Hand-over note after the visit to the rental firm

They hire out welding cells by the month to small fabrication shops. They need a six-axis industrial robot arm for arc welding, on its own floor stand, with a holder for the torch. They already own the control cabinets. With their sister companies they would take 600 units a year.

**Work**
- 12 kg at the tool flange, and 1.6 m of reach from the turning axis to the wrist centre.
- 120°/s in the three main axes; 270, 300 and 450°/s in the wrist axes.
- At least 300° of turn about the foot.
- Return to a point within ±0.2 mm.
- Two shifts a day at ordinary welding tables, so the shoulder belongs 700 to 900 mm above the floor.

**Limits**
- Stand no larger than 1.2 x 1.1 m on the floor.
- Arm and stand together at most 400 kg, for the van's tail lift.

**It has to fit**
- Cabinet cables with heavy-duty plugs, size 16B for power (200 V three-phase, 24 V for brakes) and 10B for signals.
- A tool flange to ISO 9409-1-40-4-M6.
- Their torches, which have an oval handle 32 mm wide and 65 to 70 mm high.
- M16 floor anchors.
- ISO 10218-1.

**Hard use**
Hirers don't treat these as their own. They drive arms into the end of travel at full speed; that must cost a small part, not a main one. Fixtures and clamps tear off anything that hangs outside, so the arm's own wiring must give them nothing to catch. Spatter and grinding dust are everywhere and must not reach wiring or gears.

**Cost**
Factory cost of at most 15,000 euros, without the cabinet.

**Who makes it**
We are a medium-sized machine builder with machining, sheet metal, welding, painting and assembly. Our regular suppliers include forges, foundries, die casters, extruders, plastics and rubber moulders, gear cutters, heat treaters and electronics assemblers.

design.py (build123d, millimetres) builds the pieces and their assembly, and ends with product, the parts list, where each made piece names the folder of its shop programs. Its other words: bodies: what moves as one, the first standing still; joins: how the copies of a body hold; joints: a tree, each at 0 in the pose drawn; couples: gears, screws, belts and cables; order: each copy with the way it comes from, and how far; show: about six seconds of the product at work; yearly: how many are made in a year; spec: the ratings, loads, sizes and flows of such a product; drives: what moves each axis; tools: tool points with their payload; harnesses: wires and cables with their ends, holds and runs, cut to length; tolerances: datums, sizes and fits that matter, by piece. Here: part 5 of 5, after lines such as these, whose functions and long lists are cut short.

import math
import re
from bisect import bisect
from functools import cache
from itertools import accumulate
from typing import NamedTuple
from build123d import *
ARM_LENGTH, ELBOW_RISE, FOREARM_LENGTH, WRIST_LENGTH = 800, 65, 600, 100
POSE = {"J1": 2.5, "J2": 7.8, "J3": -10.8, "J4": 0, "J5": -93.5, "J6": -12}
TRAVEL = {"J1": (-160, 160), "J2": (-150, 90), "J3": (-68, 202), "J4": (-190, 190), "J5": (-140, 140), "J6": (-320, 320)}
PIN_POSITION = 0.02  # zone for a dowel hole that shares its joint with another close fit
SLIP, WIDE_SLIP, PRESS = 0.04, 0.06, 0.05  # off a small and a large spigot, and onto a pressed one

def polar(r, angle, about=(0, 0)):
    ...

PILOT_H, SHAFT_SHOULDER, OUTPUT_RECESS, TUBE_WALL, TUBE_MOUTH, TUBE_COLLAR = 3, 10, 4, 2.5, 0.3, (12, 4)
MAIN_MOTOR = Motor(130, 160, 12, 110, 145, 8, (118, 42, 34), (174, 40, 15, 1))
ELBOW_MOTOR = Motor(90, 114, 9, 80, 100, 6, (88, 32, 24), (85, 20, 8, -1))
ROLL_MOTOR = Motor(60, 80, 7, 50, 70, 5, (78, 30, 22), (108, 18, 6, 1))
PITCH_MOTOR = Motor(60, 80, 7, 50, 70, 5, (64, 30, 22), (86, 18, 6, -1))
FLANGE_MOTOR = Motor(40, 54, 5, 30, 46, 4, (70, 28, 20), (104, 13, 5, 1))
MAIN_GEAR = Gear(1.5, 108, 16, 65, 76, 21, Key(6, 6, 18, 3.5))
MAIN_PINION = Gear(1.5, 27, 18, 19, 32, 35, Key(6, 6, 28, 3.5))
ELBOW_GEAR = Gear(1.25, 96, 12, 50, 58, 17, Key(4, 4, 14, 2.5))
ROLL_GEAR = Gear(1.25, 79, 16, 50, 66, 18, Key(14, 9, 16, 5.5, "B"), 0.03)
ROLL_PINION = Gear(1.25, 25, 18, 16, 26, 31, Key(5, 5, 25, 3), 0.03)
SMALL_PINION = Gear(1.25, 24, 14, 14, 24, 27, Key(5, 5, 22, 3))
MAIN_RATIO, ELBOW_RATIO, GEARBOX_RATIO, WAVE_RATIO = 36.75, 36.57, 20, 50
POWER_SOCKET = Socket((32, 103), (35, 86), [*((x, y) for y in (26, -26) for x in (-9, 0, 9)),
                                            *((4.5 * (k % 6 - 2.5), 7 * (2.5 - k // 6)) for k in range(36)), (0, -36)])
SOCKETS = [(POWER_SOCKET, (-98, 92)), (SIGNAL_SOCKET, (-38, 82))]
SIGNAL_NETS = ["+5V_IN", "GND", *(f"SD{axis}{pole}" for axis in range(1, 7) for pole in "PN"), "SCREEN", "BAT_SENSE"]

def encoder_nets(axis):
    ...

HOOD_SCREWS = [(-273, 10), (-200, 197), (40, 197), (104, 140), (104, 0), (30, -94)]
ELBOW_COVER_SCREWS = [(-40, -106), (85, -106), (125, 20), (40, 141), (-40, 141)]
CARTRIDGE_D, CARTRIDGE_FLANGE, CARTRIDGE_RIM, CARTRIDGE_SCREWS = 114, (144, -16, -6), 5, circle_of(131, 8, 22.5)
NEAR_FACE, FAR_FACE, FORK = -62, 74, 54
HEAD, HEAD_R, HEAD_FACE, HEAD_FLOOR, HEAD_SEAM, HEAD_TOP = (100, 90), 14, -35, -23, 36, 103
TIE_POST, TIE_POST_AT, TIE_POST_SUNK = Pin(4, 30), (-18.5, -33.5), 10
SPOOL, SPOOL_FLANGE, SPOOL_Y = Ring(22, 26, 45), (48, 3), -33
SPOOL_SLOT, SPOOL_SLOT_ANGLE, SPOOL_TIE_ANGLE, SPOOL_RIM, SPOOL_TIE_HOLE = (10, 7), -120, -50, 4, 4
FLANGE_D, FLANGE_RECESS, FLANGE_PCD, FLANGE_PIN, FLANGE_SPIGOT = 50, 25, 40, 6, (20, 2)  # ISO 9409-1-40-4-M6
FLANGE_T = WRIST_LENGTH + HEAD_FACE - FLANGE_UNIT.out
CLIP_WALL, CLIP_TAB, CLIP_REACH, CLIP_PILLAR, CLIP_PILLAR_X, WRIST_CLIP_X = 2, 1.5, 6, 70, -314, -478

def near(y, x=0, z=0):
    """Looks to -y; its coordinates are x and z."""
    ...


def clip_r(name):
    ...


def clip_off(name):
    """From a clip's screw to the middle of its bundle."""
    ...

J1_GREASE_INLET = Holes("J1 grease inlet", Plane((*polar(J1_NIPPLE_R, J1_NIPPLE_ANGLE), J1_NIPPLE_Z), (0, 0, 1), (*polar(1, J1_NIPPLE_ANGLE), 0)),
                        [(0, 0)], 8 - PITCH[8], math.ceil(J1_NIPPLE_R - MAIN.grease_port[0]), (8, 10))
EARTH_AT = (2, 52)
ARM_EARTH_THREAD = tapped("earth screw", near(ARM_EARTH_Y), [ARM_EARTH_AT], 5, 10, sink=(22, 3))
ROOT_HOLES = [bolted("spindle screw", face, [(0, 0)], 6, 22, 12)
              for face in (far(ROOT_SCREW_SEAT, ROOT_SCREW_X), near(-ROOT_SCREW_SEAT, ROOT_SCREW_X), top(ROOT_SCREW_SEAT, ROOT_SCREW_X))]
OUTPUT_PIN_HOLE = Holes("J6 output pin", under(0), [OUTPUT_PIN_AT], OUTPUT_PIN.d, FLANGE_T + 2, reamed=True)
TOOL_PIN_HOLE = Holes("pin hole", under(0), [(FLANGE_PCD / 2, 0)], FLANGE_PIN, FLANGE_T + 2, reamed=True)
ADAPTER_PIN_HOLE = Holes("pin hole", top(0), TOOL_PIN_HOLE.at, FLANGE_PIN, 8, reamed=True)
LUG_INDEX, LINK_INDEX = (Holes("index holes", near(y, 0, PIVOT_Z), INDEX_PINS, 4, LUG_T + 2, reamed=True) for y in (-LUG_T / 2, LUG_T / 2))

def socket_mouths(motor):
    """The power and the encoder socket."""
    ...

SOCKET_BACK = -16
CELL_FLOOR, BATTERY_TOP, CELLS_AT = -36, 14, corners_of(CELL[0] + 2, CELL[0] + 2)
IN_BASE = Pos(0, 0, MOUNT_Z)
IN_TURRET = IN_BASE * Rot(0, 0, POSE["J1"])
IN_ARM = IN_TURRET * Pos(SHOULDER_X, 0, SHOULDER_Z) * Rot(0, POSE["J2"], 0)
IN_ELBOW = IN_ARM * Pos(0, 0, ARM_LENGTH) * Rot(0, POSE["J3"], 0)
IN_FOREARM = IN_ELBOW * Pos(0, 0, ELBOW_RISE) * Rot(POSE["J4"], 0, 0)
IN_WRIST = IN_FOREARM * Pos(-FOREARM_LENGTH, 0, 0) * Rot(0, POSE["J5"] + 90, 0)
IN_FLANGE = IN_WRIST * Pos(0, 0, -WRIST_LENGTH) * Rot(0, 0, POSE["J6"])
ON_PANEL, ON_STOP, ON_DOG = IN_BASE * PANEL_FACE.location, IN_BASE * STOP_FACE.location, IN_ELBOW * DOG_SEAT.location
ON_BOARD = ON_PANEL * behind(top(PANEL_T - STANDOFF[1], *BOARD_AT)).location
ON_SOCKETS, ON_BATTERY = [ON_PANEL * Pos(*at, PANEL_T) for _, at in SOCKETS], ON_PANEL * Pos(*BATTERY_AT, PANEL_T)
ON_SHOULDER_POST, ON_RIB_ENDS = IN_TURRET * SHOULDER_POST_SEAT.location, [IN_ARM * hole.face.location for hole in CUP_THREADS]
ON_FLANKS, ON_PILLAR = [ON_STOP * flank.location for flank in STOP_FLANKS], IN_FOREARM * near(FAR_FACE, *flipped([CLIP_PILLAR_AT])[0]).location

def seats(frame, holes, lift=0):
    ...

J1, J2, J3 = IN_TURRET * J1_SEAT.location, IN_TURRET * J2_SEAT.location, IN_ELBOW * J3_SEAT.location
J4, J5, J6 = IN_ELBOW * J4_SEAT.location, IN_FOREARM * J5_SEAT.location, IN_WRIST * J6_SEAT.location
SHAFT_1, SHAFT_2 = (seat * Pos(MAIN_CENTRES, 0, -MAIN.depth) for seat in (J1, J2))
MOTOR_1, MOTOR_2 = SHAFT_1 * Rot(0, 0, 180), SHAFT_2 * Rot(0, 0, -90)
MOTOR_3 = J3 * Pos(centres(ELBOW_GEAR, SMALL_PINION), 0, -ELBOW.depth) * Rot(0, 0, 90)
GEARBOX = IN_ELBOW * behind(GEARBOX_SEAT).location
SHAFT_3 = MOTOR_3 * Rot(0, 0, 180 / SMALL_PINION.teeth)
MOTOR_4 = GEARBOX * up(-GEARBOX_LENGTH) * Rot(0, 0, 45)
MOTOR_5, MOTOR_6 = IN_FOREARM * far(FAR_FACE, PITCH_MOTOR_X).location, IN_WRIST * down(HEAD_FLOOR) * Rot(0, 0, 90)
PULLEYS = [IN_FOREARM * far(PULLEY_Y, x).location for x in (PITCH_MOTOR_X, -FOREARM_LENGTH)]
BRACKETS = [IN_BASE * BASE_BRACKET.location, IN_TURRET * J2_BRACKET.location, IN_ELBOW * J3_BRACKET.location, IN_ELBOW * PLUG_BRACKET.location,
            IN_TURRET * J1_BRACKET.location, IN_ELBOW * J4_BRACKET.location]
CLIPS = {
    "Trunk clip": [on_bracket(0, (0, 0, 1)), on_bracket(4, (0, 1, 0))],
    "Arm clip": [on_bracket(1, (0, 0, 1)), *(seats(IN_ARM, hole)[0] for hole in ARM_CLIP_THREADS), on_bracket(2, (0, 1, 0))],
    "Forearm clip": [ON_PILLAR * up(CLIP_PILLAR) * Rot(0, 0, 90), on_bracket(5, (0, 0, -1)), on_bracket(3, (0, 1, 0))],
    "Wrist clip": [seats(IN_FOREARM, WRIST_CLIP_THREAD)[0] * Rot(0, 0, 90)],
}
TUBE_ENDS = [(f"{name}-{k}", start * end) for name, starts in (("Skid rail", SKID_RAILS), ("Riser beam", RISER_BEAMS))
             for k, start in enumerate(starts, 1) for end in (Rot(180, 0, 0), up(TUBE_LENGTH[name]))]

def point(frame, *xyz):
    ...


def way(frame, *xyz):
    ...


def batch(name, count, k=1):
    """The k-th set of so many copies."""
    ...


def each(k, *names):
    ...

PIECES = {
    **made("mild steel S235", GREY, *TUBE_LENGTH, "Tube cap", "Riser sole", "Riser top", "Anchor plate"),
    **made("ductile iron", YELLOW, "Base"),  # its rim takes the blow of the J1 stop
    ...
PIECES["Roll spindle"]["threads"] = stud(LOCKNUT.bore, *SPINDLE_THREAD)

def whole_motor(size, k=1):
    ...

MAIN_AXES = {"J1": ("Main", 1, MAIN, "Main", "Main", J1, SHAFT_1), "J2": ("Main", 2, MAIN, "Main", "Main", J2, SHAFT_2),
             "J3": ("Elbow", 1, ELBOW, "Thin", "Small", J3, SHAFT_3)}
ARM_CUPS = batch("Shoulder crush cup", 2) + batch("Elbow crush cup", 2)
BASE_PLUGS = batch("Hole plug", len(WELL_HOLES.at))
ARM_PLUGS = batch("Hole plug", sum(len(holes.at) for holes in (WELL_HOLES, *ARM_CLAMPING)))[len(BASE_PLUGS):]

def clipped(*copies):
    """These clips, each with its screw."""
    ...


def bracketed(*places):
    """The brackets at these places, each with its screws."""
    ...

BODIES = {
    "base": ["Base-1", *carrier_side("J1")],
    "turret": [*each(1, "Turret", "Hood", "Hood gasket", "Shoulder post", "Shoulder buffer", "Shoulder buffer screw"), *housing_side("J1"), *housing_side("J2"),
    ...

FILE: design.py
def hinge(name, on, frame, moves=None, about=(0, 0, 1)):
    travel = {"range": [round(end - POSE[name], 1) for end in TRAVEL[name]]} if name in TRAVEL else {}
    return {"name": name, "type": "hinge", "on": on, "moves": moves or name, "at": point(frame), "axis": way(frame, *about), **travel}


JOINTS = [
    hinge("J1", "base", J1, "turret", (0, 0, -1)), hinge("J2", "turret", J2, "upper arm", (0, 0, -1)), hinge("J3", "upper arm", J3, "elbow", (0, 0, -1)),
    hinge("J4", "elbow", J4, "forearm", (0, 0, -1)), hinge("J5", "forearm", IN_WRIST, "wrist", (0, 1, 0)), hinge("J6", "wrist", IN_FLANGE, "flange"),
    hinge("J1 centre gear", "turret", J1), hinge("J1 rotor", "turret", SHAFT_1), hinge("J2 centre gear", "turret", J2), hinge("J2 rotor", "turret", SHAFT_2),
    hinge("J3 centre gear", "elbow", J3), hinge("J3 rotor", "elbow", SHAFT_3), hinge("J4 pinion", "elbow", GEARBOX), hinge("J4 rotor", "elbow", MOTOR_4),
    hinge("J5 pulley", "forearm", PULLEYS[1]), hinge("J5 rotor", "forearm", MOTOR_5), hinge("J6 rotor", "wrist", MOTOR_6, about=(0, 0, -1)),
]


def couple(follows, drive, ratio, *between, **more):
    return {"follows": follows, "drive": drive, "ratio": ratio, "between": list(between), **more}


# Seen from its case, a cycloidal reducer's input turns the same way as its carrier; at J1 the case is what moves.
COUPLES = [
    couple("J1 centre gear", "J1", MAIN_RATIO, "Main reducer input-1", "Main reducer carrier-1", unit=True),
    couple("J2 centre gear", "J2", -MAIN_RATIO, "Main reducer input-2", "Main reducer carrier-2", unit=True),
    couple("J3 centre gear", "J3", ELBOW_RATIO, "Elbow reducer input-1", "Elbow reducer carrier-1", unit=True),
    *(couple(f"J{k} rotor", f"J{k} centre gear", -MAIN_GEAR.teeth / MAIN_PINION.teeth, f"Main pinion-{k}", f"Main centre gear-{k}") for k in (1, 2)),
    couple("J3 rotor", "J3 centre gear", -ELBOW_GEAR.teeth / SMALL_PINION.teeth, "Small pinion-1", "Elbow centre gear-1"),
    couple("J4 pinion", "J4", ROLL_GEAR.teeth / ROLL_PINION.teeth, "Roll pinion-1", "Roll gear-1"),
    couple("J4 rotor", "J4 pinion", GEARBOX_RATIO, "Gearbox input-1", "Gearbox output-1", unit=True),
    couple("J5 pulley", "J5", -WAVE_RATIO, "Pitch wave generator-1", "Pitch reducer output-1", unit=True),
    {"follows": "J5 rotor", "drive": "J5 pulley", "between": ["Motor pulley-1", "Wrist pulley-1"], "belt": "Belt-1"},
    couple("J6 rotor", "J6", -WAVE_RATIO, "Flange wave generator-1", "Flange reducer output-1", unit=True),
]

# The stand is MAG welded with 4 mm fillets.
JOINS = [
    *([f"Skid cross tube-{k}", f"Skid rail-{side}", "weld"] for k in (1, 2, 3) for side in (1, 2)),
    *(["Skid tie-1", f"Skid cross tube-{k}", "weld"] for k in (1, 2)),
    *([f"Skid bearer-{side}", other, "weld"] for side in (1, 2) for other in ("Skid cross tube-2", "Skid cross tube-3", "Riser sole-1")),
    *([f"Skid foot-{k}", other, "weld"] for k, side, cross in ((1, 1, 1), (2, 1, 3), (3, 2, 3), (4, 2, 1))
      for other in (f"Skid rail-{side}", f"Skid cross tube-{cross}", f"Anchor plate-{k}")),
    *([f"Skid cross tube-{k}", "Riser sole-1", "weld"] for k in (2, 3)),
    *([f"Riser post-{k}", other, "weld"] for k, beam in enumerate((1, 2, 2, 1), 1) for other in ("Riser sole-1", f"Riser beam-{beam}")),
    *([f"Riser rail-{k + 1}", f"Riser post-{(k + end) % 4 + 1}", "weld"] for k in range(4) for end in (0, 1)),
    *([beam, other, "weld"] for beam in batch("Riser beam", 2) for other in ("Riser rail-5", "Riser rail-6", "Riser top-1")),
    *([f"Tube cap-{k}", closed, "weld"] for k, (closed, _) in enumerate(TUBE_ENDS, 1)),
    *([copy, seat, "press"] for seat, copies in {
        "Riser top-1": batch("Foot pin", 2), "Connector panel-1": batch("Standoff", 4), "Base-1": [*BASE_PLUGS, "Stop block pin-1"],
        "Turret-1": batch("Main tube seal", 2), "Upper arm-1": ARM_PLUGS, "Elbow housing-1": ["Elbow tube seal-1", "Tail seal-1", *batch("Stop dog pin", 2)],
        **{f"{size} reducer carrier-{k}": each(k, f"{size} cable tube", f"{size} carrier pin") for size, k, *_ in MAIN_AXES.values()},
        **{f"{size} reducer input-{k}": [f"{bearing} bearing inner-{k}"] for size, k, _, bearing, *_ in MAIN_AXES.values()},
        "Roll cartridge-1": ["Roll seal-1", *batch("Roll bearing outer", 2)], "Roll spindle-1": [*batch("Roll bearing inner", 2), "Forearm pin-1"],
        "Trunnion-1": ["Trunnion bearing inner-1"], "Wrist head-1": ["Tie post-1", "Cable spool-1"], "Flange reducer output-1": ["Output pin-1"],
        "Tool adapter-1": ["Flange pin-1"], "Bracket link-1": batch("Index pin", 2),
        **{f"Insulating sleeve-{k}": [f"Sleeve cap-{k}"] for k in (1, 2)}}.items() for copy in copies),
    ["Zero pointer-1", "Forearm-1", "glue"],  # retaining compound
    ["Gate gasket-1", "Elbow housing-1", "glue"],
]


def put(copies, frame=None, travel=40, toward=(0, 0, 1)):
    """A step of the assembly; the copies come in from this direction of the frame."""
    step = {"put": [copies] if isinstance(copies, str) else copies}
    return step if frame is None else {**step, "from": way(frame, *toward), "travel": travel}


def group(name, *group_steps):
    return {"group": name, "steps": list(group_steps)}


BACK, SIDE, NEAR, FAR, FRONT = (0, 0, -1), (1, 0, 0), (0, -1, 0), (0, 1, 0), (-1, 0, 0)


def reducer_steps(axis):
    """A reducer's input shaft comes loose. It stands on the press's anvil to take gear and bearing, and slides into the housing ahead of the reducer."""
    size, k, unit, bearing, _, frame, _ = MAIN_AXES[axis]
    return [put(f"{size} tube seal-{k}", frame, 100),
            group(f"{axis} input", put(f"{size} reducer input-{k}"), put(f"{size} gear key-{k}", frame, 10, SIDE),
                  put(f"{size} centre gear-{k}", frame, 40, BACK), put(each(k, f"{bearing} bearing outer", f"{bearing} bearing inner"), frame, 20, BACK)),
            put(f"@{axis} input", frame, 100),
            group(f"{axis} reducer", put(each(k, f"{size} reducer case", f"{size} reducer carrier")), put(f"{size} carrier pin-{k}", frame, 20),
                  put(f"{size} case seal-{k}", frame, 70, BACK)),
            put(f"@{axis} reducer", frame, 100), put(batch(f"{size} case screw", unit.case_screws[1], k), frame, 50),
            put(f"{size} cable tube-{k}", frame, 140), put(f"{size} carrier seal-{k}", frame, 20)]


def pinion_steps(pinion, k, frame):
    return [put(f"{pinion} pinion key-{k}", frame, 10, SIDE), put(f"{pinion} pinion-{k}", frame, 50), put(f"{pinion} pinion nut-{k}", frame, 15)]


def motor_steps(axis):
    size, k, _, _, pinion, _, frame = MAIN_AXES[axis]
    return [put(f"Vent plug-{axis[1]}", frame, 20, BACK),
            group(f"{axis} motor", put(whole_motor(size, k)), *pinion_steps(pinion, k, frame), put(f"{size} motor seal-{k}", frame, 70)),
            put(f"@{axis} motor", frame, 100, BACK), put(batch(f"{size} motor screw", 4, k), frame, 40, BACK)]


def carrier_steps(axis, travel):
    size, k, unit, _, _, frame, _ = MAIN_AXES[axis]
    return [put(batch(f"{size} carrier {part}", unit.out_screws[1], k), frame, travel) for part in ("washer", "screw")]


def bracket_steps(*places):
    return [step for k in places for step in (put(bracketed(k)[0], BRACKETS[k]), put(bracketed(k)[1:], BRACKETS[k], 15))]


def clip_steps(name, *numbers):
    """Each clip is closed round the harness where it lies."""
    return [put(copy, CLIPS[name][k - 1], 12) for k in numbers for copy in clipped(f"{name}-{k}")]


ORDER = [
    put("Skid rail-1"), put(batch("Skid cross tube", 3), IN_BASE, 100), put("Skid rail-2", IN_BASE, 100),
    put(["Skid tie-1", *batch("Skid bearer", 2)], IN_BASE, 100),
    put(batch("Skid foot", 4), IN_BASE, 100, BACK), put(batch("Anchor plate", 4), IN_BASE, 100, BACK),
    put("Riser sole-1", IN_BASE), put(batch("Riser post", 4), IN_BASE),
    *(put(rail, IN_BASE, 200) for rail in batch("Riser rail", 4)), put(batch("Riser beam", 2), IN_BASE), put(["Riser rail-5", "Riser rail-6"], IN_BASE, 100),
    *(put(f"Tube cap-{k}", end) for k, (_, end) in enumerate(TUBE_ENDS, 1)), put("Riser top-1", IN_BASE), put(batch("Foot pin", 2), IN_BASE, 15),

    group("column", put("Turret-1"), *reducer_steps("J1"),
          group("base unit", put("Base-1"), put("Stop block pin-1", IN_BASE, 20), put("Stop block-1", IN_BASE), put(batch("Stop block screw", 2), IN_BASE, 60),
                *(put(f"{name}-{k}", flank, 35) for k, flank in enumerate(ON_FLANKS, 1) for name in ("Crush cup", "Crush cup screw")),
                put("Earth bolt-1", IN_BASE, 20), put(BASE_PLUGS, IN_BASE), put("Grease nipple-3", seats(IN_BASE, J1_GREASE_INLET)[0], 10)),
          put("@base unit", J1, 80), *carrier_steps("J1", 60), put(batch("Eyebolt", 2), IN_BASE, 30)),
    put("@column", IN_BASE), put(batch("Anchor washer", 4), IN_BASE), put(batch("Anchor bolt", 4), IN_BASE, 60),
    *reducer_steps("J2"), *bracket_steps(1, 4), *motor_steps("J1"), *motor_steps("J2"),
    group("shoulder stop", put("Shoulder post-1"), put("Shoulder buffer-1", J2, 100, BACK)), put("@shoulder stop", J2, 50), put("Shoulder buffer screw-1", J2, 110),
    group("arm unit", put("Upper arm-1"), put(ARM_PLUGS[:2], J2, 15), put(ARM_PLUGS[2:], J2, 15, BACK),
          *(put(copy, end) for k, (cup, end) in enumerate(zip(ARM_CUPS, ON_RIB_ENDS), 1) for copy in (cup, f"Arm cup screw-{k}"))),
    put("@arm unit", J2, 60), *carrier_steps("J2", 90),

    group("elbow unit", put("Elbow housing-1"), *reducer_steps("J3"), put("Tail seal-1", J4, 120), *bracket_steps(2, 3, 5), *motor_steps("J3"),
          put(batch("Stop dog pin", 2), J3, 15), put("Stop dog-1", J3), put(each(1, "Limit dog bolt", "Stop dog screw", "Lug buffer"), J3),
          put([*batch("Feeder screw", 2), "Vent plug-4"], IN_ELBOW, 20), put("Grease nipple-4", J3, 15, BACK)),
    put("@elbow unit", J3, 40, BACK), *carrier_steps("J3", 120),
    put(each(1, "Short grease extension", "Long grease extension"), J2, 95), put(batch("Grease nipple", 2), J2, 15),

    # Forearm and wrist are built, wired and run in on the bench with the J4 cartridge; eight screws and two plugs join them to the elbow.
    group("forearm unit", put("Roll spindle-1"), put("Forearm pin-1", J4, 15), put("Forearm-1", J4, 50), put(batch("Forearm bolt", 8), J4, 60, BACK),
          *(put(f"Spindle screw-{k + 1}", seats(IN_FOREARM, hole)[0], 30) for k, hole in enumerate(ROOT_HOLES)),
          group("cartridge", put("Roll cartridge-1"), put(each(1, "Roll bearing outer", "Roll bearing inner"), J4), put("Roll seal-1", J4),
                put("Cartridge seal-1", J4, 60, BACK)),
          put("@cartridge", J4, 120, BACK), put("Bearing spacer-1", J4, 80, BACK), put(each(2, "Roll bearing outer", "Roll bearing inner"), J4, 60, BACK),
          put("Roll gear key-1", J4, 10, SIDE), put("Roll gear-1", J4, 50, BACK), put("Locknut-1", J4, 30, BACK),
          put("Stop buffer-1", J5, 20), put("Zero pointer-1", IN_FOREARM, 15, BACK),
          group("head", put("Wrist head-1"), put("Tie post-1", IN_WRIST, 15)), put("@head", IN_FOREARM, 150, FRONT),
          put(each(1, "Pitch reducer case", "Pitch reducer output", "Pitch wave generator"), J5, 50, BACK), put(batch("Pitch case screw", 8), J5, 30, BACK),
          put(batch("Pitch output screw", 8), J5, 130), put("Cable spool-1", J5),
          group("trunnion", put("Trunnion-1"), put(each(1, "Trunnion bearing outer", "Trunnion bearing inner"), J5, 15, BACK)),
          put("@trunnion", J5), put(batch("Trunnion screw", 4), J5, 15),
          group("J6 motor", put(whole_motor("Flange")), put("Wrist key-3", MOTOR_6, 10, SIDE), put("Flange motor seal-1", J6)),
          put("@J6 motor", J6, 120, BACK), put(batch("Flange motor screw", 4), J6, 30, BACK),
          *(put(copy, J6) for copy in each(1, "Flange wave generator", "Wave generator washer", "Wave generator screw")),
          group("J6 reducer", put(each(1, "Flange reducer case", "Flange reducer output")), put("Output pin-1", J6, 10), put("Flange case seal-1", J6, 15, BACK)),
          put("@J6 reducer", J6), put(batch("Flange case screw", 8), J6),
          put("Tool flange-1", J6), put(batch("Tool flange screw", 6), J6, 25),
          group("J5 motor", put("Motor plate-1"), put(whole_motor("Pitch"), J5), put(batch("Pitch motor screw", 4), J5, 20),
                put("Wrist key-1", MOTOR_5, 10, SIDE), put("Motor pulley-1", MOTOR_5, 20), put("Clip pillar-1", ON_PILLAR, 10)),
          put("@J5 motor", MOTOR_5, 130), put(batch("Motor plate screw", 4), MOTOR_5, 20), put("Wrist key-2", MOTOR_5, 10, SIDE),
          put("Wrist pulley-1", MOTOR_5, 20), put("Belt-1", MOTOR_5, 20), put(batch("Pulley washer", 2), MOTOR_5, 10),
          put(batch("Pulley screw", 2), MOTOR_5, 15), *clip_steps("Forearm clip", 1), *clip_steps("Wrist clip", 1)),
    put("@forearm unit", J4, 120),
    *({"put": [copy], "path": [way(J4, 0, 0, 28), way(J4, x, y, 0)]} for copy, (x, y) in zip(batch("Cartridge screw", 8), CARTRIDGE_SCREWS)),
    put("Gearbox seal-2", GEARBOX, 15, BACK), put("Mesh ring-1", GEARBOX, 15, BACK),
    group("J4 gearbox", put(each(1, "Gearbox case", "Gearbox output", "Gearbox input")), *pinion_steps("Roll", 1, GEARBOX), put("Gearbox seal-1", GEARBOX, 60)),
    put("@J4 gearbox", GEARBOX, 60, BACK), put(batch("Gearbox screw", 4), GEARBOX, 90, BACK),
    {"put": ["Gate gasket-1"], "path": [way(IN_ELBOW, 4, 0, 0), way(IN_ELBOW, 0, 140, 0)]},  # once the mesh is set
    group("J4 motor", put(whole_motor("Roll")), put("Roll motor key-1", MOTOR_4, 10, SIDE)),
    put("@J4 motor", GEARBOX, 60, BACK), put(batch("Roll motor screw", 4), GEARBOX, 180, BACK),

    # The arm harness is made up on the panel, and drawn in from there.
    put("Panel gasket-1", ON_PANEL),
    group("panel", put("Connector panel-1"), put(batch("Standoff", 4), ON_PANEL, 20), put(["Power socket-1", "Signal socket-1", "Battery box-1"], ON_PANEL, 50),
          put(batch("Socket screw", 8) + batch("Battery box screw", 4), ON_PANEL), put("Encoder board-1", ON_BOARD),
          put(batch("Board screw", 4), ON_BOARD, 15), *bracket_steps(0), put("Earth screw-1", ON_BOARD, 15), *clip_steps("Trunk clip", 1)),
    put("@panel", ON_PANEL, 130), put(batch("Panel screw", 6), ON_PANEL, 20),
    *clip_steps("Trunk clip", 2), *clip_steps("Arm clip", 1, 2, 3, 4), put("Arm earth screw-1", J2), *clip_steps("Forearm clip", 2, 3),
    put(batch("Cell", 4), ON_PANEL, 60), put("Battery cap-1", ON_PANEL), put("Battery cap screw-1", ON_PANEL, 20),

    put("Hood gasket-1", IN_TURRET, 350), put("Hood-1", IN_TURRET, 350), put(batch("Hood screw", len(HOOD_SCREWS)), IN_TURRET, 370),
    put(["Lower arm gasket-1", "Upper arm gasket-1"], J2), put(["Lower arm cover-1", "Upper arm cover-1"], J2), put(batch("Arm cover screw", 13), J2, 20),
    put("Elbow gasket-1", J3, 170, BACK), put(batch("Cover spacer", len(ELBOW_COVER_SCREWS)), J3, 10, BACK),
    put("Elbow cover-1", J3, 170, BACK), put(batch("Elbow cover screw", len(ELBOW_COVER_SCREWS)), J3, 30, BACK),
    put("Belt cover gasket-1", J5, 40, BACK), put("Belt cover-1", J5, 40, BACK), put(batch("Belt cover screw", 6), J5, 50, BACK),
    put("Cable cover gasket-1", J5), put("Cable cover-1", J5), put(batch("Cable cover screw", 6), J5),
    put("Wrist cap gasket-1", IN_WRIST, 80), put("Wrist cap-1", IN_WRIST, 80), put(batch("Wrist cap screw", 4), IN_WRIST, 80),

    group("adapter", put("Tool adapter-1"), put("Flange pin-1", IN_FLANGE, 15), put("Bracket lug-1", J6), put(batch("Lug screw", 2), IN_FLANGE, 60)),
    put("@adapter", J6), put(batch("Adapter screw", 4), J6, 110),
    group("holder", put("Bracket link-1"), put(batch("Index pin", 2), IN_FLANGE, 25, NEAR), put(batch("Insulating bush", 2), J6), put("Torch holder-1", J6),
          *(put(batch(name, 2), J6, 90) for name in ("Insulating sleeve", "Holder washer", "Holder screw", "Sleeve cap")),
          put(batch("Clamp cushion", 2), J6), put("Clamp cap-1", J6), put(batch("Clamp screw", 2), J6, 60)),
    put("@holder", IN_FLANGE, 30, FAR), put("Pivot screw-1", IN_FLANGE, 30, NEAR),
]

# The controller stands in a cabinet of its own; the wiring ends at the two sockets in the base.
# Motor power: 200 V three-phase from one servo amplifier an axis, through the power socket; rated amps as in PHASES. At peak torque J1 and J2 take
# 14.3 A, on the 40 A contacts, and the others 8 A at most, on the 10 A contacts.
# Brakes: 24 V, 2.5 A in all, from the cabinet's brake relays, through the power socket.
# Earth: from the socket's leading contact through a splice to the panel, the upper arm and each motor, which earths its link; the cabinet's earth
# cable bolts to the foot.
# Encoders: 5 V, 0.6 A, and one serial pair an axis from the servo control card, through the signal socket and the encoder board with its 1.1 A fuse.
# Screens: each encoder cable's drain wire has a pin at both ends; the board joins them to the earthed panel by its four standoffs, and to the socket.
# Backup: 6 V from four C cells, under 1 mA, through a 0.1 A fuse and a diode on the encoder board. Nothing else feeds the encoders' battery pins:
# each encoder changes over by itself and reports a low battery, and the cabinet reads the same rail through 10 k on the signal socket's pin 16
# and warns below 4.6 V. The cells are changed with the controller on.
# Stop: the buttons on cabinet and pendant open the amplifiers' contactor and the brake relays in two channels, and the springs apply the brakes.
PHASES = {1: ("AWG16", 7.5, 0.7), 2: ("AWG16", 7.5, 0.7), 3: ("AWG18", 4, 0.35), 4: ("AWG22", 2.4, 0.25), 5: ("AWG22", 1.5, 0.25), 6: ("AWG24", 1.6, 0.25)}
MOTORS = {1: ("Main motor sockets-1", MOTOR_1, MAIN_MOTOR, "M23 6", "M12 8"), 2: ("Main motor sockets-2", MOTOR_2, MAIN_MOTOR, "M23 6", "M12 8"),
          3: ("Elbow motor sockets-1", MOTOR_3, ELBOW_MOTOR, "Mini-Fit 2x3", "Micro-Fit 2x4"),
          4: ("Roll motor sockets-1", MOTOR_4, ROLL_MOTOR, "Micro-Fit 2x3", "JST PHD 2x4"),
          5: ("Pitch motor sockets-1", MOTOR_5, PITCH_MOTOR, "Micro-Fit 2x3", "JST PHD 2x4"),
          6: ("Flange motor sockets-1", MOTOR_6, FLANGE_MOTOR, "Micro-Fit 2x3", "JST PHD 2x4")}
WRIST_AXES, EARTH_PIN = (5, 6), len(POWER_SOCKET.pins)
WRIST_PLUGS = {"wrist_power": ("Micro-Fit 2x6", (-6, 112, ELBOW_RISE)), "wrist_signal": ("Micro-Fit 2x7", (18, 112, ELBOW_RISE))}  # under the elbow cover


def motor_ends(*axes, **more):
    ends = {}
    for axis in axes:
        copy, frame, motor, *plugs = MOTORS[axis]
        for kind, plug, mouth in zip(("motor", "encoder"), plugs, (frame * face.location for face in socket_mouths(motor))):
            ends[f"{kind}{axis}"] = {"on": copy, "by": plug, "at": point(mouth), "out": way(mouth), "row": way(mouth, *SIDE),
                                     "keyed": "by the length of its branch", **more}
    return ends


def wrist_plugs(other, out):
    return {name: {"body": "elbow", "by": plug, "at": point(IN_ELBOW, *at), "out": way(IN_ELBOW, 0, 0, out), "row": way(IN_ELBOW, *SIDE),
                   "mates": f"{other}.{name}", "after": "Forearm clip-3"} for name, (plug, at) in WRIST_PLUGS.items()}


def socket_end(copy, k, by, pins):
    frame, (socket, _) = ON_SOCKETS[k], SOCKETS[k]
    middle = socket.pins[pins[0] - 1] if len(pins) == 1 else (0, 0)
    return {"on": copy, "by": by, "at": point(frame, *middle, SOCKET_BACK), "out": way(frame, *BACK),
            "pins": {str(pin): point(frame, *socket.pins[pin - 1], SOCKET_BACK) for pin in pins}}


def clip_holds(name, *numbers):
    return {f"{name.split()[0].lower()}{k}": {"by": f"{name}-{k}", "at": point(CLIPS[name][k - 1], clip_off(name), 0, clip_r(name)),
                                              "along": way(CLIPS[name][k - 1], *FAR), "after": f"{name}-{k}"} for k in numbers}


def power_pins(axis):
    """The power socket's contacts for the three phases and the brake."""
    first = 3 * axis - 2 if axis <= 2 else 6 * axis + 1
    return [first, first + 1, first + 2, 6 * axis + 5, 6 * axis + 6]


def pins_of(end, count, k=0):
    """The k-th set of so many pins."""
    return [f"{end}.{k * count + pin + 1}" for pin in range(count)]


def motor_wires(axis, starts, ends):
    size, amps, brake_amps = PHASES[axis]
    cores = [(f"U{axis}", size, "red", amps), (f"V{axis}", size, "white", amps), (f"W{axis}", size, "black", amps), ("PE", size, "green-yellow", 0),
             (f"BK{axis}+", "AWG24", "orange", brake_amps), (f"BK{axis}-", "AWG24", "blue", brake_amps)]
    return [[net, start, end, f"{gauge} {colour} PTFE flex 600 V", load] for (net, gauge, colour, load), start, end in zip(cores, starts, ends)]


def encoder_leads(axis, starts, ends):
    """Loose wires for supply and battery, and a screened cable for the data pair and its drain wire. The jacket of the J6 cable ends before J5."""
    cores = list(zip(encoder_nets(axis), starts, ends, ("red", "black", "blue", "white", "orange", "brown", "grey"), (0.1, 0.1, 0.02, 0.02, 0.001, 0.001, 0)))
    screened = [core for core in cores if core[0].startswith(("SD", "SCREEN"))]
    loose = [core for core in cores if core not in screened]
    if ends == at_motor(6)[1]:
        loose += [(net, f"jacket.{pin}", end, *rest) for pin, (net, _, end, *rest) in enumerate(screened, 1)]
        screened = [(net, start, f"jacket.{pin}", *rest) for pin, (net, start, _, *rest) in enumerate(screened, 1)]
    cable = {"kind": "3x0.08 screened twisted-pair PTFE robot cable", "from": screened[0][1].split(".")[0], "to": screened[0][2].split(".")[0],
             "cores": [[net, start.split(".")[1], end.split(".")[1], colour, amps] for net, start, end, colour, amps in screened]}
    return [[net, start, end, f"AWG26 {colour} PTFE flex 600 V", amps] for net, start, end, colour, amps in loose], cable


def from_base(axis):
    """Where the motor wires and the encoder leads of an axis start."""
    contacts = [f"power.{pin}" for pin in power_pins(axis)]
    return [*contacts[:3], "splice.1", *contacts[3:]], pins_of("lower" if axis <= 3 else "upper", 8, (axis - 1) % 3)


def at_elbow(axis):
    return pins_of("wrist_power", 6, WRIST_AXES.index(axis)), pins_of("wrist_signal", 7, WRIST_AXES.index(axis))


def at_motor(axis):
    return pins_of(f"motor{axis}", 6), pins_of(f"encoder{axis}", 7)


def leads(*spans, wires=()):
    """The wires and cables for spans (axis, start, end)."""
    motors = [wire for axis, start, end in spans for wire in motor_wires(axis, start(axis)[0], end(axis)[0])]
    encoders = [encoder_leads(axis, start(axis)[1], end(axis)[1]) for axis, start, end in spans]
    return {"wires": [*wires, *motors, *(wire for loose, _ in encoders for wire in loose)], "cables": [cable for _, cable in encoders]}


def along(frame, *points):
    return [point(frame, *p) for p in points]


def round_spool(*points):
    """Points (radius, angle, y) about the J5 axis."""
    return [point(IN_WRIST * near(y).location, *polar(r, angle)) for r, angle, y in points]


def braided(*via):
    return {"via": list(via), "cover": "braid"}


# Across the joints the wires lie loose and greased in a braided sleeve, and are clipped with the joint at the middle of its travel.
# They twist along the axes of J1 to J4. At J5 they only bend, in a loop round the spool; there the data pair stays twisted with its drain wire.
HARNESSES = [
    {"name": "Arm harness", "after": "Panel bracket screw-1",
     "ends": {"power": socket_end("Power socket-1", 0, "ferrule", [pin for axis in MOTORS for pin in power_pins(axis)]),
              "leading": socket_end("Power socket-1", 0, "ferrule", [EARTH_PIN]),
              "splice": {"by": "splice", "at": point(IN_BASE, 40, -50, 22), "along": way(IN_BASE, *FRONT)},
              "earth": {"on": "Earth screw-1", "by": "ring M5", "at": point(ON_PANEL, *EARTH_AT, 0), "out": way(ON_PANEL, *FRONT),
                        "row": way(ON_PANEL, *BACK), "after": "Earth screw-1"},
              "bond": {"on": "Arm earth screw-1", "by": "ring M5", "at": point(*seats(IN_ARM, ARM_EARTH_THREAD)), "out": way(IN_ARM),
                       "row": way(IN_ARM, *NEAR), "after": "Arm earth screw-1"},
              "lower": {"board": "Encoder board-1", "ref": "J2", "keyed": "marked sleeve"},
              "upper": {"board": "Encoder board-1", "ref": "J3", "keyed": "marked sleeve"},
              **motor_ends(1, 2, 3, 4, after="Arm earth screw-1"), **wrist_plugs("Wrist harness", -1)},
     "holds": {**clip_holds("Trunk clip", 1, 2), **clip_holds("Arm clip", 1, 2, 3, 4)},
     "runs": [["leading", 100, *along(IN_BASE, (66, -88, 42), (68, -60, 24)), "splice"],
              ["earth", 90, *along(IN_BASE, (92, -22, 44), (70, -44, 30)), "splice"],
              ["splice", 125, *along(IN_BASE, (5, -35, 22), (0, -5, 42)), "trunk1"],
              braided("power", 200, *along(IN_BASE, (45, -92, 80), (8, -50, 42), (0, -8, 50)), "trunk1"),
              braided("lower", 210, *along(IN_BASE, (50, -30, 145), (25, -55, 100), (12, -30, 55)), "trunk1"),
              braided("upper", 210, *along(IN_BASE, (50, 35, 145), (20, 58, 100), (10, 30, 55)), "trunk1"),
              braided("trunk1", 315, *along(IN_BASE, (-25, 0, 145), (0, 0, 260)), "trunk2"),
              ["trunk2", 110, *along(IN_TURRET, (-10, 10, 405)), "motor1"],
              ["trunk2", 130, *along(IN_TURRET, (10, 10, 415)), "encoder1"],
              braided("trunk2", 220, *along(IN_TURRET, (-20, -10, 420), (-75, 10, 465)), "motor2"),
              braided("trunk2", 270, *along(IN_TURRET, (-20, -15, 435), (-70, 15, 500)), "encoder2"),
              braided("trunk2", 375, *along(IN_TURRET, (-30, -3, 408), (-80, 22, 405), (-110, 110, 400), (-155, 165, 412), (-198, 140, 428)), "arm1"),
              braided("arm1", 455, *along(IN_ARM, (0, -60, 0), (0, -155, 0), (0, -205, 45)), "arm2"),
              ["arm2", 105, *along(IN_ARM, (10, -200, 195), (28, -198, 198)), "bond"],
              braided("arm2", 530, *along(IN_ARM, (0, -198, 400)), "arm3"),
              braided("arm3", 375, *along(IN_ARM, (0, -188, 750), (0, -135, 800), (0, -75, 800)), *along(IN_ELBOW, (0, 0, 0)), "arm4"),
              ["arm4", 175, *along(IN_ELBOW, (20, 105, -2), (75, 108, 2)), "motor3"],
              ["arm4", 140, *along(IN_ELBOW, (20, 100, 4), (65, 102, 10)), "encoder3"],
              ["arm4", 120, *along(IN_ELBOW, (15, 95, 15), (45, 96, 35)), "motor4"],
              ["arm4", 120, *along(IN_ELBOW, (15, 95, 15), (45, 92, 32)), "encoder4"],
              ["arm4", 95, *along(IN_ELBOW, (-3, 102, 15)), "wrist_power"],
              ["arm4", 100, *along(IN_ELBOW, (8, 104, 15)), "wrist_signal"]],
     **leads(*((axis, from_base, at_elbow if axis in WRIST_AXES else at_motor) for axis in MOTORS),
             wires=[["PE", "splice.1", end, f"{size} green-yellow PTFE flex 600 V"]
                    for end, size in ((f"leading.{EARTH_PIN}", "AWG14"), ("earth.1", "AWG16"), ("bond.1", "AWG18"))])},
    {"name": "Wrist harness", "after": "Pulley screw-1",
     "ends": {**wrist_plugs("Arm harness", 1), **motor_ends(*WRIST_AXES),
              "jacket": {"by": "strip", "body": "forearm", "at": point(IN_FOREARM, WRIST_CLIP_X + 42, NEAR_FACE - clip_r("Wrist clip"), 0), "along": way(IN_FOREARM, *FRONT)}},
     "holds": {**clip_holds("Forearm clip", 1, 2, 3), **clip_holds("Wrist clip", 1),
               "spool": {"tie": "Cable spool-1", "at": round_spool((SPOOL.d / 2 + 2.6, SPOOL_TIE_ANGLE, SPOOL_Y - SPOOL.w + 3))[0],
                         "along": way(IN_WRIST * near(0).location, *polar(1, SPOOL_TIE_ANGLE - 90), 0)},
               "head": {"tie": "Tie post-1", "at": point(IN_WRIST, TIE_POST_AT[0] + 5.5, TIE_POST_AT[1] + 6, HEAD_SEAM + 9), "along": way(IN_WRIST, -0.1, -0.1, 1)}},
     "runs": [["wrist_power", 85, *along(IN_ELBOW, (0, 102, 104)), "forearm3"],
              ["wrist_signal", 85, *along(IN_ELBOW, (12, 102, 104)), "forearm3"],
              braided("forearm3", 215, *along(IN_ELBOW, (18, 15, 117), (75, 4, 117), (112, 5, 92)), "forearm2"),
              braided("forearm2", 412, *along(IN_ELBOW, (-20, 2, 65), (-85, 0, 65), (-190, 0, 65)), "forearm1"),
              ["forearm1", 112, *along(IN_FOREARM, (-350, -18, 3), (-375, -42, 7)), "motor5"],
              ["forearm1", 150, *along(IN_FOREARM, (-340, -25, -5), (-347, -51, -10), (-375, -59, -10)), "encoder5"],
              braided("forearm1", 148, *along(IN_FOREARM, (-358, -25, 0), (-402, -65, 0)), "jacket"), braided("jacket", 42.2, "wrist1"),
              braided("wrist1", 282, *along(IN_FOREARM, (-550, -68, -18)),
                      *round_spool((29, -90, -69), (30, -150, -70), (30, -210, -71), (26, -270, -73), (20, -330, -74), (17, -375, -75)), "spool"),
              braided("spool", 120, *round_spool((14, -100, -75), (6, -160, -71), (3, 120, -50), (5, 90, -33)), *along(IN_WRIST, (-6, -26, 20)), "head"),
              ["head", 42, "motor6"], ["head", 36.5, "encoder6"]],
     **leads(*((axis, at_elbow, at_motor) for axis in WRIST_AXES))},
    {"name": "Signal lead", "after": "Board screw-1",
     "ends": {"socket": socket_end("Signal socket-1", 1, "solder", range(1, len(SIGNAL_NETS) + 1)), "board": {"board": "Encoder board-1", "ref": "J1"}},
     "runs": [{"via": ["socket", 105, *along(IN_BASE, (50, -50, 122)), "board"], "cover": "twisted"}],
     "wires": [[net, f"socket.{pin}", f"board.{pin}", f"AWG24 {colour} PTFE", 0.6 if pin <= 2 else 0.02]
               for pin, (net, colour) in enumerate(zip(SIGNAL_NETS, ["red", "black", *["blue", "white"] * 6, "grey", "violet"]), 1)]},
    {"name": "Battery lead", "after": "Board screw-1",
     "ends": {"box": {"on": "Battery box-1", "by": "lead", "at": point(ON_BATTERY, 0, 20, CELL_FLOOR - 3), "out": way(ON_BATTERY, *BACK),
                      "row": way(ON_BATTERY, *SIDE), "pitch": 3}, "board": {"board": "Encoder board-1", "ref": "J4"}},
     "runs": [["box", 100, *along(IN_BASE, (42, 68, 128)), "board"]],
     "wires": [["+6V", "box.1", "board.1", "AWG24 red", 0.001], ["GND", "box.2", "board.2", "AWG24 black", 0.001]]},
]


def drive(joint, size, k, rated, peak, speed):
    return {"joint": joint, "by": each(k, f"{size} motor stator", f"{size} motor rotor"), "rated": rated, "peak": peak, "speed": speed, "brake": True}


def closely_placed(*dowels, pilots=()):
    """The tolerances of dowel holes that are reamed in one holding, and of the pilots (diameter, z, fit) from which they are probed."""
    bands = [(point(place, 0, 0, -holes.d), "H7") for holes in dowels for place in holes.places()] + [([0, d / 2, z], fit) for d, z, fit in pilots]
    return {"features": [{"at": at, "size": fit, "position": PIN_POSITION} for at, fit in bands]}


TOLERANCES = {
    "Tool flange": closely_placed(OUTPUT_PIN_HOLE, TOOL_PIN_HOLE,
                                  pilots=[(FLANGE_SPIGOT[0] - SLIP, FLANGE_T + FLANGE_SPIGOT[1] / 2, "h6"), (FLANGE_RECESS, PILOT_H / 2, "H7")]),
    "Tool adapter": closely_placed(ADAPTER_PIN_HOLE, pilots=[(FLANGE_RECESS - SLIP, PILOT_H / 2, "h7")]),
    "Bracket lug": closely_placed(LUG_INDEX), "Bracket link": closely_placed(LINK_INDEX),
}

product = {
    "name": "Six-axis arc welding robot on its stand",
    "yearly": 600,
    "pieces": PIECES, "bodies": BODIES, "joins": JOINS, "joints": JOINTS, "couples": COUPLES, "order": ORDER, "harnesses": HARNESSES,
    "tolerances": TOLERANCES,
    "drives": [drive("J1", "Main", 1, 840, 1600, 120), drive("J2", "Main", 2, 840, 1600, 120), drive("J3", "Elbow", 1, 260, 520, 120),
               drive("J4", "Roll", 1, 70, 120, 270), drive("J5", "Pitch", 1, 38, 80, 300), drive("J6", "Flange", 1, 12, 34, 450)],
    "tools": [{"on": "Tool flange-1", "at": point(IN_FLANGE), "payload_kg": 12}],
    "show": [{"move": {"J1": -35, "J2": -42, "J3": 22, "J4": 25, "J5": 35, "J6": -70}, "seconds": 1.5},
             {"move": {"J1": -2, "J2": -28, "J3": 2, "J4": 0, "J5": 30, "J6": 0}, "seconds": 1, "steady": True},
             {"move": {"J1": 30, "J2": -42, "J3": 22, "J4": -25, "J5": 35, "J6": 70}, "seconds": 1, "steady": True},
             {"move": {"J1": 75, "J2": -12, "J3": 35, "J4": -100, "J5": 150, "J6": 270}, "seconds": 1.5},
             {"move": {"J1": 0, "J2": 0, "J3": 0, "J4": 0, "J5": 0, "J6": 0}, "seconds": 1.5}],
    # The skid stands by itself; to work, it is bolted to the floor by four M16 anchors through its anchor plates.
    "spec": {"grams": 370000},  # estimated: 220 kg of robot, and 150 kg of stand and torch holder
}
